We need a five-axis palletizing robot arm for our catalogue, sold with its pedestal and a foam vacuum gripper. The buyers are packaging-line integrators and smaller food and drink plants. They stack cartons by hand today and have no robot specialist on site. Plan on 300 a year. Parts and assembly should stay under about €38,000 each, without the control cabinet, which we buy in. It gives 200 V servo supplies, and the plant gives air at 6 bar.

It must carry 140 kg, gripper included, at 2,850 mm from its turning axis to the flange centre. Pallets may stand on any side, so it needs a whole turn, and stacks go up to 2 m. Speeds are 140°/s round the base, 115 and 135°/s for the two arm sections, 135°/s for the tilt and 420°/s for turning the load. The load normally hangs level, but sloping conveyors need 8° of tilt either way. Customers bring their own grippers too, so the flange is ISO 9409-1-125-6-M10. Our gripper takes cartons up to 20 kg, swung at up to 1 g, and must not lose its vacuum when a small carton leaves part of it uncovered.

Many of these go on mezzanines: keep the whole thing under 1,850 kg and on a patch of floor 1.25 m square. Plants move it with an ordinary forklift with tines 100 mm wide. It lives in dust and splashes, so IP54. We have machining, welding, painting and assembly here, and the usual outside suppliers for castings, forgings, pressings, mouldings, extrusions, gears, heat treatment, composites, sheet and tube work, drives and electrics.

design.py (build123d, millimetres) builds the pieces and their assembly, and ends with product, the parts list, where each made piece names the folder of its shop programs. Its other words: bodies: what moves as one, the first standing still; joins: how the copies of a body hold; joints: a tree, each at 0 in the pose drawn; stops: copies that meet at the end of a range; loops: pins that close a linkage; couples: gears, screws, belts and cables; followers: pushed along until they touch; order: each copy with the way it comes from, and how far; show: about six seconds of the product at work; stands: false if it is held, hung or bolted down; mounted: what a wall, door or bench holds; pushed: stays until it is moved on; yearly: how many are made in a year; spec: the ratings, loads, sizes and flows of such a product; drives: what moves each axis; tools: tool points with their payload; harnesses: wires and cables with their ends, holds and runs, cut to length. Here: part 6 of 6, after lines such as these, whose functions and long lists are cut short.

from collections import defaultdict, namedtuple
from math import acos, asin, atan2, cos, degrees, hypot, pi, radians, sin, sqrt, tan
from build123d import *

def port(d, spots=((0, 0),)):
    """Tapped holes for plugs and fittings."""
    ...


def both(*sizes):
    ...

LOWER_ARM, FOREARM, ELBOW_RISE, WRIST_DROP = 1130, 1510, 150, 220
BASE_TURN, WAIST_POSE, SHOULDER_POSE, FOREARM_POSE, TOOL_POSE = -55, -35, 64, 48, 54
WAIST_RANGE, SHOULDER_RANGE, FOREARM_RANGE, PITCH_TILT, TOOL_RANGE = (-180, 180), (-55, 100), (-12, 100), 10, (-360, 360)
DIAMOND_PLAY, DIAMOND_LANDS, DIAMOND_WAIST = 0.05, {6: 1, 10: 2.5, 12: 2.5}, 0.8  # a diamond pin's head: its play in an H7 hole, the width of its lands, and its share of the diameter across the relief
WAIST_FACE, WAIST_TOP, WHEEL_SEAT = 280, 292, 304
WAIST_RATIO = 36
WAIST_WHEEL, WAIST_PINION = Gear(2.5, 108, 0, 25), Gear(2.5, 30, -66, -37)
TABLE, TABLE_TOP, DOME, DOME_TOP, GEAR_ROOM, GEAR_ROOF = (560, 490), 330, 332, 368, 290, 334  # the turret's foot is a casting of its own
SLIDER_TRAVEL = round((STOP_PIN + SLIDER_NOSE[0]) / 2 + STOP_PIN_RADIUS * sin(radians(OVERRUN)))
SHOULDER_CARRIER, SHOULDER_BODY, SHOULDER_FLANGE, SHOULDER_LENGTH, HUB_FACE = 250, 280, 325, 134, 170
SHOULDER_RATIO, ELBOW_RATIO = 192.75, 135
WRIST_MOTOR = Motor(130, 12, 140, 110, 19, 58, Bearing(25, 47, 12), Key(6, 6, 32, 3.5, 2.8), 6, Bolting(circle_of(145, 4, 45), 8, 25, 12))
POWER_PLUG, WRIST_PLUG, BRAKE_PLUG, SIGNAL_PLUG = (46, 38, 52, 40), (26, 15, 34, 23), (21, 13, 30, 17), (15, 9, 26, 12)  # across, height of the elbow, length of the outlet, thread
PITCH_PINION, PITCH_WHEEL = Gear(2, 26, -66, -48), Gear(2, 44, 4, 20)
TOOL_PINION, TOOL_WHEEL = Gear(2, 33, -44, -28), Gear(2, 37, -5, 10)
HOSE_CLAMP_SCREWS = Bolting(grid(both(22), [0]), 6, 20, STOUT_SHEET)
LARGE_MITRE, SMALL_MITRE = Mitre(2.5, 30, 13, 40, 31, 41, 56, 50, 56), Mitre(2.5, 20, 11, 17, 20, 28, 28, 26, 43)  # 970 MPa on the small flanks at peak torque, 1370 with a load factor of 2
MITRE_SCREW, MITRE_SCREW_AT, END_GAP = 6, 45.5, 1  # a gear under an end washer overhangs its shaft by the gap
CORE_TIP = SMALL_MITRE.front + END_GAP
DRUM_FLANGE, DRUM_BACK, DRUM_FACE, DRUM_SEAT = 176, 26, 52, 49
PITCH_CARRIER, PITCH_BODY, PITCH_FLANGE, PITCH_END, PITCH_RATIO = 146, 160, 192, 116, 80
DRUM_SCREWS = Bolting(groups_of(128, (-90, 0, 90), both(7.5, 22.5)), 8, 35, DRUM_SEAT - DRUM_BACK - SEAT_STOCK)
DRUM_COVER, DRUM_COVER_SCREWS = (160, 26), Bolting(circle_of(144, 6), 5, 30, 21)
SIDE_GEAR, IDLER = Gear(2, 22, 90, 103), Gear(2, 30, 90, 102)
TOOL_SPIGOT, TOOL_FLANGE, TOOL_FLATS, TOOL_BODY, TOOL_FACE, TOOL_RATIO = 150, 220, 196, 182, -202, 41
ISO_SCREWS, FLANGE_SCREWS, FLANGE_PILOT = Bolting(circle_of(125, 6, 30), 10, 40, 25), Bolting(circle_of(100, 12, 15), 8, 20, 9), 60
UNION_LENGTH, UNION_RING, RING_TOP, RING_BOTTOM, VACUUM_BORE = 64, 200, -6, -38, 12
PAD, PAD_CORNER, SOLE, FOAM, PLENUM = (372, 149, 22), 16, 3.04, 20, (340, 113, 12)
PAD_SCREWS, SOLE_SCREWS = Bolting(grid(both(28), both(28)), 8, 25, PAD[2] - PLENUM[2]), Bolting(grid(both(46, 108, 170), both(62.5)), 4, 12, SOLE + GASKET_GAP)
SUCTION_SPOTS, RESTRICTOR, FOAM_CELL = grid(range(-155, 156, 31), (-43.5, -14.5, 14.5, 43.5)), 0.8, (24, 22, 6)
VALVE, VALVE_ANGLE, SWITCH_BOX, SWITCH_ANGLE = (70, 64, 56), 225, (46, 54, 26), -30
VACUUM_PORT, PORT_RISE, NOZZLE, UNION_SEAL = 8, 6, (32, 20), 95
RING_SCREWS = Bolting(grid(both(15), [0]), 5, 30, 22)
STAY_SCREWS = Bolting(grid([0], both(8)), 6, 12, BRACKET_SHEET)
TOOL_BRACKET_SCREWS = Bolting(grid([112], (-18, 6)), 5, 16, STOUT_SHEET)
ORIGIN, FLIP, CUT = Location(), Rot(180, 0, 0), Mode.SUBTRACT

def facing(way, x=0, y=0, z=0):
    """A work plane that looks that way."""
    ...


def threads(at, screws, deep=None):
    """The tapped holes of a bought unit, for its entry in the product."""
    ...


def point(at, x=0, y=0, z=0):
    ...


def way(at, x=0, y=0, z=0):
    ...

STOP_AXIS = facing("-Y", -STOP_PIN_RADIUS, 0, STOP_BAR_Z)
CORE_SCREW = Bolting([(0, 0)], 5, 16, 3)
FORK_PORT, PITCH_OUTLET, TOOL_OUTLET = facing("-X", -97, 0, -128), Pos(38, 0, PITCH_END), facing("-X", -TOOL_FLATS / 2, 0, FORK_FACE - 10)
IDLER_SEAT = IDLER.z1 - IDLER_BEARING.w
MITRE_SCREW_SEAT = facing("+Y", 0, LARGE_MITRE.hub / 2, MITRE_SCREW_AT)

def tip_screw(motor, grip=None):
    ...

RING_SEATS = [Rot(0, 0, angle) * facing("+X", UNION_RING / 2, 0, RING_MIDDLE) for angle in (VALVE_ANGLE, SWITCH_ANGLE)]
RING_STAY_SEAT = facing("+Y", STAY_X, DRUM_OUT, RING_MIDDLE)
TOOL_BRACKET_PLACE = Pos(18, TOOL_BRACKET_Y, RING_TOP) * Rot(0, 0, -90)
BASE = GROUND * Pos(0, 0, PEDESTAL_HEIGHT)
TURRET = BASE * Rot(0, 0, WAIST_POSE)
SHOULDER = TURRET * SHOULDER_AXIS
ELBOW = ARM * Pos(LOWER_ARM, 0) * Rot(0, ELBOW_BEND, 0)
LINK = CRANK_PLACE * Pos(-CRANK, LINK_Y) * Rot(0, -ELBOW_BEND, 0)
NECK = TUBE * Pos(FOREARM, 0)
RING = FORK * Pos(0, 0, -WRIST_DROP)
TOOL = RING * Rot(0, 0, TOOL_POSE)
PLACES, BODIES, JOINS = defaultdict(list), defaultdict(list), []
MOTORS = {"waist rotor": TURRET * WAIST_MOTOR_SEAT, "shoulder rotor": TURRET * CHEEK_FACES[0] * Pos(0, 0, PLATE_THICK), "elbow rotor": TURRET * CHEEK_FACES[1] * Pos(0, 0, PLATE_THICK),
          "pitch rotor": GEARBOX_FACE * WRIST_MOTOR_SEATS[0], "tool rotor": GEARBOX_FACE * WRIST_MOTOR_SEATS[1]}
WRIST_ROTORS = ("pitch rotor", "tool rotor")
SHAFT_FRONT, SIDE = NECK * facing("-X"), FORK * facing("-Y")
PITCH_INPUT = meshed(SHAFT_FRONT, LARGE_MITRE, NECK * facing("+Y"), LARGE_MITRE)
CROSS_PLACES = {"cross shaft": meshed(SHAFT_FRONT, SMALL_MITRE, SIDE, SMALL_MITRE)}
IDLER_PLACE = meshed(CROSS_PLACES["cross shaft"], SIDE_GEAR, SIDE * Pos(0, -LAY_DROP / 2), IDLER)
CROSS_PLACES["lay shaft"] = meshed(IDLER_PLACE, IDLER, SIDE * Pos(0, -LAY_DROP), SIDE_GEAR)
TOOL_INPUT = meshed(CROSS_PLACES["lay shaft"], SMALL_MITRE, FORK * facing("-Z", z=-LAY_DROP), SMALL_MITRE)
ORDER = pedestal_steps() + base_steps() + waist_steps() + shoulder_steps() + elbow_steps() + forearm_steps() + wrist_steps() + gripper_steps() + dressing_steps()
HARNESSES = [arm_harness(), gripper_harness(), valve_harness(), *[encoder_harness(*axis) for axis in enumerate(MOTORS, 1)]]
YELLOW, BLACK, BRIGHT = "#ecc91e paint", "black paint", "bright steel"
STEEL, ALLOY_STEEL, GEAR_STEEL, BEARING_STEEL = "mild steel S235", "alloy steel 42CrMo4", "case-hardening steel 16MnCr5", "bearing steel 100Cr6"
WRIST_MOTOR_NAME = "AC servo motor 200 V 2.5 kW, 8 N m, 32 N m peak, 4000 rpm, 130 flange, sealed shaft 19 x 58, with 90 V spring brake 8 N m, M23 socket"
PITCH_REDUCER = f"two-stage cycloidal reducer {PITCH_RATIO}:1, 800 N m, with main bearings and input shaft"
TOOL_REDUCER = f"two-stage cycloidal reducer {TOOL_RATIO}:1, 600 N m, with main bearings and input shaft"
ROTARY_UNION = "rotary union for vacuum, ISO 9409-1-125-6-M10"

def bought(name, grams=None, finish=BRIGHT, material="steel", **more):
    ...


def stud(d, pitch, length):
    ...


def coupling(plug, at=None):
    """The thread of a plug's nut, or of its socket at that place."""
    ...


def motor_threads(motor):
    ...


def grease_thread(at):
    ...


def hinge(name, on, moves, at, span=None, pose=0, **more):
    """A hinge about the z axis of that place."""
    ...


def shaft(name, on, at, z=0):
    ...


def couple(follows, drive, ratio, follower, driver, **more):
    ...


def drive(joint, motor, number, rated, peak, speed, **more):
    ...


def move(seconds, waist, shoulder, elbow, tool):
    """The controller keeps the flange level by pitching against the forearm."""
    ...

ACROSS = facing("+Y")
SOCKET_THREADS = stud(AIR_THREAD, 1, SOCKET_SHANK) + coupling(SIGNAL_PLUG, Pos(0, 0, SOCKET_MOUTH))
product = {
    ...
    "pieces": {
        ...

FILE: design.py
        "Wave spring": bought("bearing preload wave spring for a 30 bore, 3.3 free, 67 N at 2", 1, material="spring steel"),
        "Key 6x6x16": bought("parallel key DIN6885 A 6 x 6 x 16", material="steel C45"),
        "Large mitre gear": bought("case-hardened and ground mitre gear, module 2.5, 30 teeth, bore 40 with keyway", 300,
                                   threads=threads(MITRE_SCREW_SEAT, port(MITRE_SCREW), (LARGE_MITRE.hub - LARGE_MITRE.bore) / 2)),
        "Set screw M6": {"bought": "ISO4026 M6x8"},
        "Circlip 40": bought("shaft circlip DIN 471 40 x 1.75", material="spring steel", finish="blackened steel", flexible=True),
        "End washer M5": bought("shaft end washer 5.3 x 22 x 2"),
        "O-ring 104x3": {"bought": "ORING 104x3"},
        "Wrist motor": bought(WRIST_MOTOR_NAME, 2400, BLACK, "aluminium", threads=motor_threads(WRIST_MOTOR)),
        "Wrist motor stator": bought(WRIST_MOTOR_NAME, 4000, "copper"),
        "Wrist motor brake": bought(WRIST_MOTOR_NAME, 1500, "zinc steel"),
        "Wrist motor rotor": bought(WRIST_MOTOR_NAME, 1700, threads=threads(facing("-Z", z=-WRIST_MOTOR.shaft_length), tip_screw(WRIST_MOTOR))),
        "Wrist motor bearing": bought(WRIST_MOTOR_NAME, 80, material=BEARING_STEEL),
        "Key 6x6x32": bought("parallel key DIN6885 A 6 x 6 x 32", material="steel C45"),
        "End washer M6": bought("shaft end washer 6.4 x 26 x 2"),
        "Pitch reducer carrier": bought(PITCH_REDUCER, 5200, threads=threads(facing("-Z", z=DRUM_SEAT), DRUM_SCREWS)),
        "Pitch reducer case": bought(PITCH_REDUCER, 4200, BLACK, threads=threads(Pos(0, 0, PITCH_END), DRUM_COVER_SCREWS) + grease_thread(PITCH_OUTLET)),
        "Pitch input shaft": bought(PITCH_REDUCER, 750),
        "Tool reducer carrier": bought(TOOL_REDUCER, 6000, BLACK, threads=threads(facing("-Z", z=TOOL_FACE), FLANGE_SCREWS)),
        "Tool reducer case": bought(TOOL_REDUCER, 5500, BLACK, threads=grease_thread(TOOL_OUTLET)),
        "Tool input shaft": bought(TOOL_REDUCER, 190, threads=threads(facing("-Z", z=CORE_TIP), CORE_SCREW)),
        "Support bearing outer": bought("deep groove ball bearing 6911-2RS C3, 55 x 80 x 13", 60, material=BEARING_STEEL),
        "Support bearing inner": bought("deep groove ball bearing 6911-2RS C3, 55 x 80 x 13", 125, material=BEARING_STEEL),
        "Circlip 80": bought("bore circlip DIN 472 80 x 2.5", material="spring steel", finish="blackened steel", flexible=True),
        "Cross bearing outer": bought("deep groove ball bearing 6004-2RS C3, 20 x 42 x 12", 22, material=BEARING_STEEL),
        "Cross bearing inner": bought("deep groove ball bearing 6004-2RS C3, 20 x 42 x 12", 47, material=BEARING_STEEL),
        "Key 6x6x14": bought("parallel key DIN6885 B 6 x 6 x 14", material="steel C45"),
        "Circlip 20": bought("shaft circlip DIN 471 20 x 1.2", material="spring steel", finish="blackened steel", flexible=True),
        "Idler bearing outer": bought("deep groove ball bearing 6201-2RS C3, 12 x 32 x 10", 12, material=BEARING_STEEL),
        "Idler bearing inner": bought("deep groove ball bearing 6201-2RS C3, 12 x 32 x 10", 24, material=BEARING_STEEL),

        "Circlip 12": bought("shaft circlip DIN 471 12 x 1", material="spring steel", finish="blackened steel", flexible=True),
        "Grease plug M6": {"bought": "ISO4026 M6x6"},
        "Union rotor": bought(ROTARY_UNION, 2600, "dark grey paint", "aluminium", threads=threads(facing("-Z", z=-UNION_LENGTH), PAD_SCREWS)),
        "Union ring": bought(ROTARY_UNION, 1300, "dark grey paint", "aluminium", threads=[t for seat in RING_SEATS for t in threads(seat, RING_SCREWS)]
                             + threads(RING_STAY_SEAT, STAY_SCREWS) + threads(TOOL_BRACKET_PLACE, TOOL_BRACKET_SCREWS)),
        "Vacuum ejector": bought("multi-stage vacuum ejector, 300 l/min, with non-return valve, normally open supply valve and blow-off valve, 24 V 2 W", 450, "aluminium", "aluminium"),
        "Vacuum switch": bought("vacuum switch and junction box, 24 V", 110, "light grey plastic", "ABS"),
        "Hose clamp": bought("two-part conduit clamp NW 29", 45, "black plastic", "PA6", threads=threads(FLIP, HOSE_CLAMP_SCREWS)),
        "Relief filter": bought("vacuum relief valve with filter, M12 stud", 40, "black plastic", "PA6", threads=stud(12, 1.75, 8)),
        "Air union": bought("push-in bulkhead union for 8 mm hose, M12x1", 18, "chrome", "brass", threads=SOCKET_THREADS),
        "Clip 12": bought("hinged ratchet P-clamp for a 12 bundle, one screw; opens and latches with its screw tight", 12, "black rubber"),
        "Lead grommet": bought("split cable grommet for a 25 hole in a 3 wall", 4, "black rubber", "rubber"),
        "Power plug": bought("M40 angled power plug, 3 pins and leading earth, 70 A, 630 V", 420, BLACK, "zinc", threads=coupling(POWER_PLUG)),
        "Signal plug": bought("M12 angled plug, A-coded, 5 pins, screened", 28, "chrome", "zinc", threads=coupling(SIGNAL_PLUG)),
        "Coded plug": bought("M12 angled plug, B-coded, 5 pins, screened", 28, "chrome", "zinc", threads=coupling(SIGNAL_PLUG)),
        "Brake plug": bought("M17 angled plug, 4 pins, 14 A, 630 V", 35, "black plastic", "PA6", threads=coupling(BRAKE_PLUG)),
        "Wrist plug": bought("M23 short angled power plug, 5 pins and leading earth, 28 A, 630 V", 90, BLACK, "zinc", threads=coupling(WRIST_PLUG)),
        "Air elbow": bought("push-in elbow for 8 mm hose, M12x1 nut", 25, "chrome", "brass", threads=coupling(SIGNAL_PLUG)),
        "Star washer": bought("toothed lock washer M6, DIN 6797", material="spring steel"),
        "Earth nut": {"bought": "ISO4032 M6"},
        "Earth lug": bought("ring terminal M6 for 16 mm2, DIN 46234", 4, "copper", "copper"),
        "Power inlet": bought("modular heavy-duty panel socket, size 32B, 9 pins of 70 A, 16 of 16 A and leading earth frames, 500 V", 640, "grey paint", "aluminium"),
        "Signal inlet": bought("heavy-duty panel socket, size 16B, 40 pins, 10 A, 250 V, with an earth frame and five screen clamps", 280, "grey paint", "aluminium"),
        "Battery box": bought("battery box with lid, 1 A fuse, Micro-Fit 2x5 socket and four alkaline D cells, 6 V", 680, "black plastic", "ABS"),
        **{name: bought(f"{name.lower()}, hardened and ground, shank p6, head {DIAMOND_PLAY} under size") for name in PLACES if name.startswith("Diamond pin")},
        **{name: {"bought": name.replace("Screw", "ISO4762").replace("Dowel", "ISO2338").replace("Washer", "ISO7089")} for name in PLACES if name.startswith(("Screw", "Dowel", "Washer"))},
    },
    "bodies": dict(BODIES),
    "joins": JOINS,  # gears sit on keys; a bearing's ring that has no join slides in its seat
    "joints": [
        hinge("waist", "base", "turret", BASE * Pos(0, 0, WAIST_FACE - 40), WAIST_RANGE, WAIST_POSE),
        hinge("shoulder", "turret", "lower arm", SHOULDER * facing("+Y", y=-HUB_FACE), SHOULDER_RANGE, SHOULDER_POSE, after={"elbow": -25}),
        hinge("elbow", "turret", "crank", SHOULDER * facing("+Y", y=HUB_FACE), FOREARM_RANGE, FOREARM_POSE, after={"shoulder": -16}),
        hinge("elbow pivot", "lower arm", "forearm", ELBOW * ACROSS),
        hinge("link pivot", "crank", "rear link", LINK * ACROSS),
        # The flange tilts 10 degrees each side of plumb; the range adds the forearm's whole swing
        hinge("pitch", "forearm", "fork", NECK * ACROSS, (-FOREARM_RANGE[1] - PITCH_TILT, PITCH_TILT - FOREARM_RANGE[0]), -FOREARM_POSE),
        hinge("tool", "fork", "tool", TOOL * Pos(0, 0, 40), TOOL_RANGE, TOOL_POSE),
        shaft("centre gear", "turret", TURRET, GEAR_ROOF),
        *[shaft(rotor, "forearm" if rotor in WRIST_ROTORS else "turret", at) for rotor, at in MOTORS.items()],
        shaft("pitch input", "forearm", PITCH_INPUT, 70),
        shaft("pitch shaft", "forearm", SHAFT_FRONT, LARGE_MITRE.mount),
        shaft("tool input", "fork", TOOL_INPUT, 45),
        shaft("lay shaft", "fork", CROSS_PLACES["lay shaft"], 60),
        shaft("idler", "fork", IDLER_PLACE, IDLER_SEAT),
        shaft("cross shaft", "fork", SIDE, 60),
        shaft("tool shaft", "forearm", SHAFT_FRONT, SMALL_MITRE.mount),
        {"name": "stop slider", "type": "slide", "on": "base", "moves": "stop slider", "at": point(BASE * STOP_AXIS), "axis": way(BASE * STOP_AXIS, z=1), "range": both(SLIDER_TRAVEL)},
    ],
    "stops": [{"joint": "stop slider", "at": end, "between": ["Stop slider-1", f"Ring buffer-{2 * k - 1}"]} for k, end in enumerate(both(SLIDER_TRAVEL), 1)],
    "followers": [{"joint": "stop slider", "between": ["Stop slider-1", "Stop pin-1"], "pushed": True}],
    "loops": [{"between": ["rear link", "forearm"], "at": point(LINK, LOWER_ARM), "axis": way(LINK, y=1)}],
    "couples": [
        couple("centre gear", "waist", -WAIST_RATIO, "Waist centre gear-1", "Waist reducer carrier-1", unit=True),
        couple("waist rotor", "centre gear", -WAIST_WHEEL.teeth / WAIST_PINION.teeth, "Waist pinion-1", "Waist wheel-1"),
        couple("shoulder rotor", "shoulder", SHOULDER_RATIO, "Shoulder input gear-1", "Shoulder reducer case-1", unit=True),
        couple("elbow rotor", "elbow", -ELBOW_RATIO, "Elbow input gear-1", "Elbow reducer case-1", unit=True),
        couple("pitch input", "pitch", -PITCH_RATIO, "Pitch input shaft-1", "Pitch reducer case-1", unit=True),
        couple("pitch shaft", "pitch input", -1, "Large mitre gear-1", "Large mitre gear-2"),
        couple("pitch rotor", "pitch shaft", -PITCH_WHEEL.teeth / PITCH_PINION.teeth, "Pitch pinion-1", "Pitch wheel-1"),
        couple("tool input", "tool", -TOOL_RATIO, "Tool input shaft-1", "Tool reducer carrier-1", unit=True),
        couple("lay shaft", "tool input", -1, "Small mitre gear-3", "Small mitre gear-4"),
        couple("idler", "lay shaft", -SIDE_GEAR.teeth / IDLER.teeth, "Idler-1", "Side gear-2"),
        couple("cross shaft", "idler", -IDLER.teeth / SIDE_GEAR.teeth, "Side gear-1", "Idler-1"),
        couple("tool shaft", "cross shaft", -1, "Small mitre gear-1", "Small mitre gear-2"),
        couple("tool rotor", "tool shaft", -TOOL_WHEEL.teeth / TOOL_PINION.teeth, "Tool pinion-1", "Tool wheel-1"),
    ],
    "drives": [  # the motor's torque x the ratio x 0.85, within what the reducer bears
        drive("waist", "Main motor", 1, 3300, 9700, 140),
        drive("shoulder", "Main motor", 2, 4900, 12200, 115),  # arm and payload ask 4100 N m at most
        drive("elbow", "Main motor", 3, 3440, 11400, 135),  # forearm and payload ask 2700 N m at most
        drive("pitch", "Wrist motor", 1, 800, 2000, 135),
        drive("tool", "Wrist motor", 2, 310, 1000, 420, **{"with": "pitch"}),
    ],
    "tools": [{"on": "Tool flange-1", "at": point(TOOL), "payload_kg": 140}],  # the gripper is part of the payload
    "harnesses": HARNESSES,
    "order": ORDER,
    "show": [move(1.2, 0, -28, -14, 0), move(1.6, 150, -24, -20, 180), move(1, 150, 6, 4, 180), move(1, 150, -34, -24, 90), move(1.6, -40, -28, -14, -90), move(1.2, 0, 0, 0, 0)],
    "stands": False,
    "mounted": [f"Foot plate-{k}" for k in range(1, 5)],  # levelled and grouted on sixteen M20 anchors, which belong to the floor
    "spec": {"grams": 1_659_000,
             "volts": 200, "watts": 3000, "ip": 54,  # the mean draw over a cycle
             "mates": [["Tool flange-1", "PCD 125"]],
             # From the plenum, behind the cells' restrictors. The 0.6 bar are under the air's pressure, not over it
             "flows": [{"of": "air", "bar": 0.6, "in": point(TOOL, *SUCTION_SPOTS[1], -UNION_LENGTH - PAD[2] + 2), "out": point(RING * RING_SEATS[0], 3 - VALVE[0] / 2, *NOZZLE), "bore": 5}]},
}
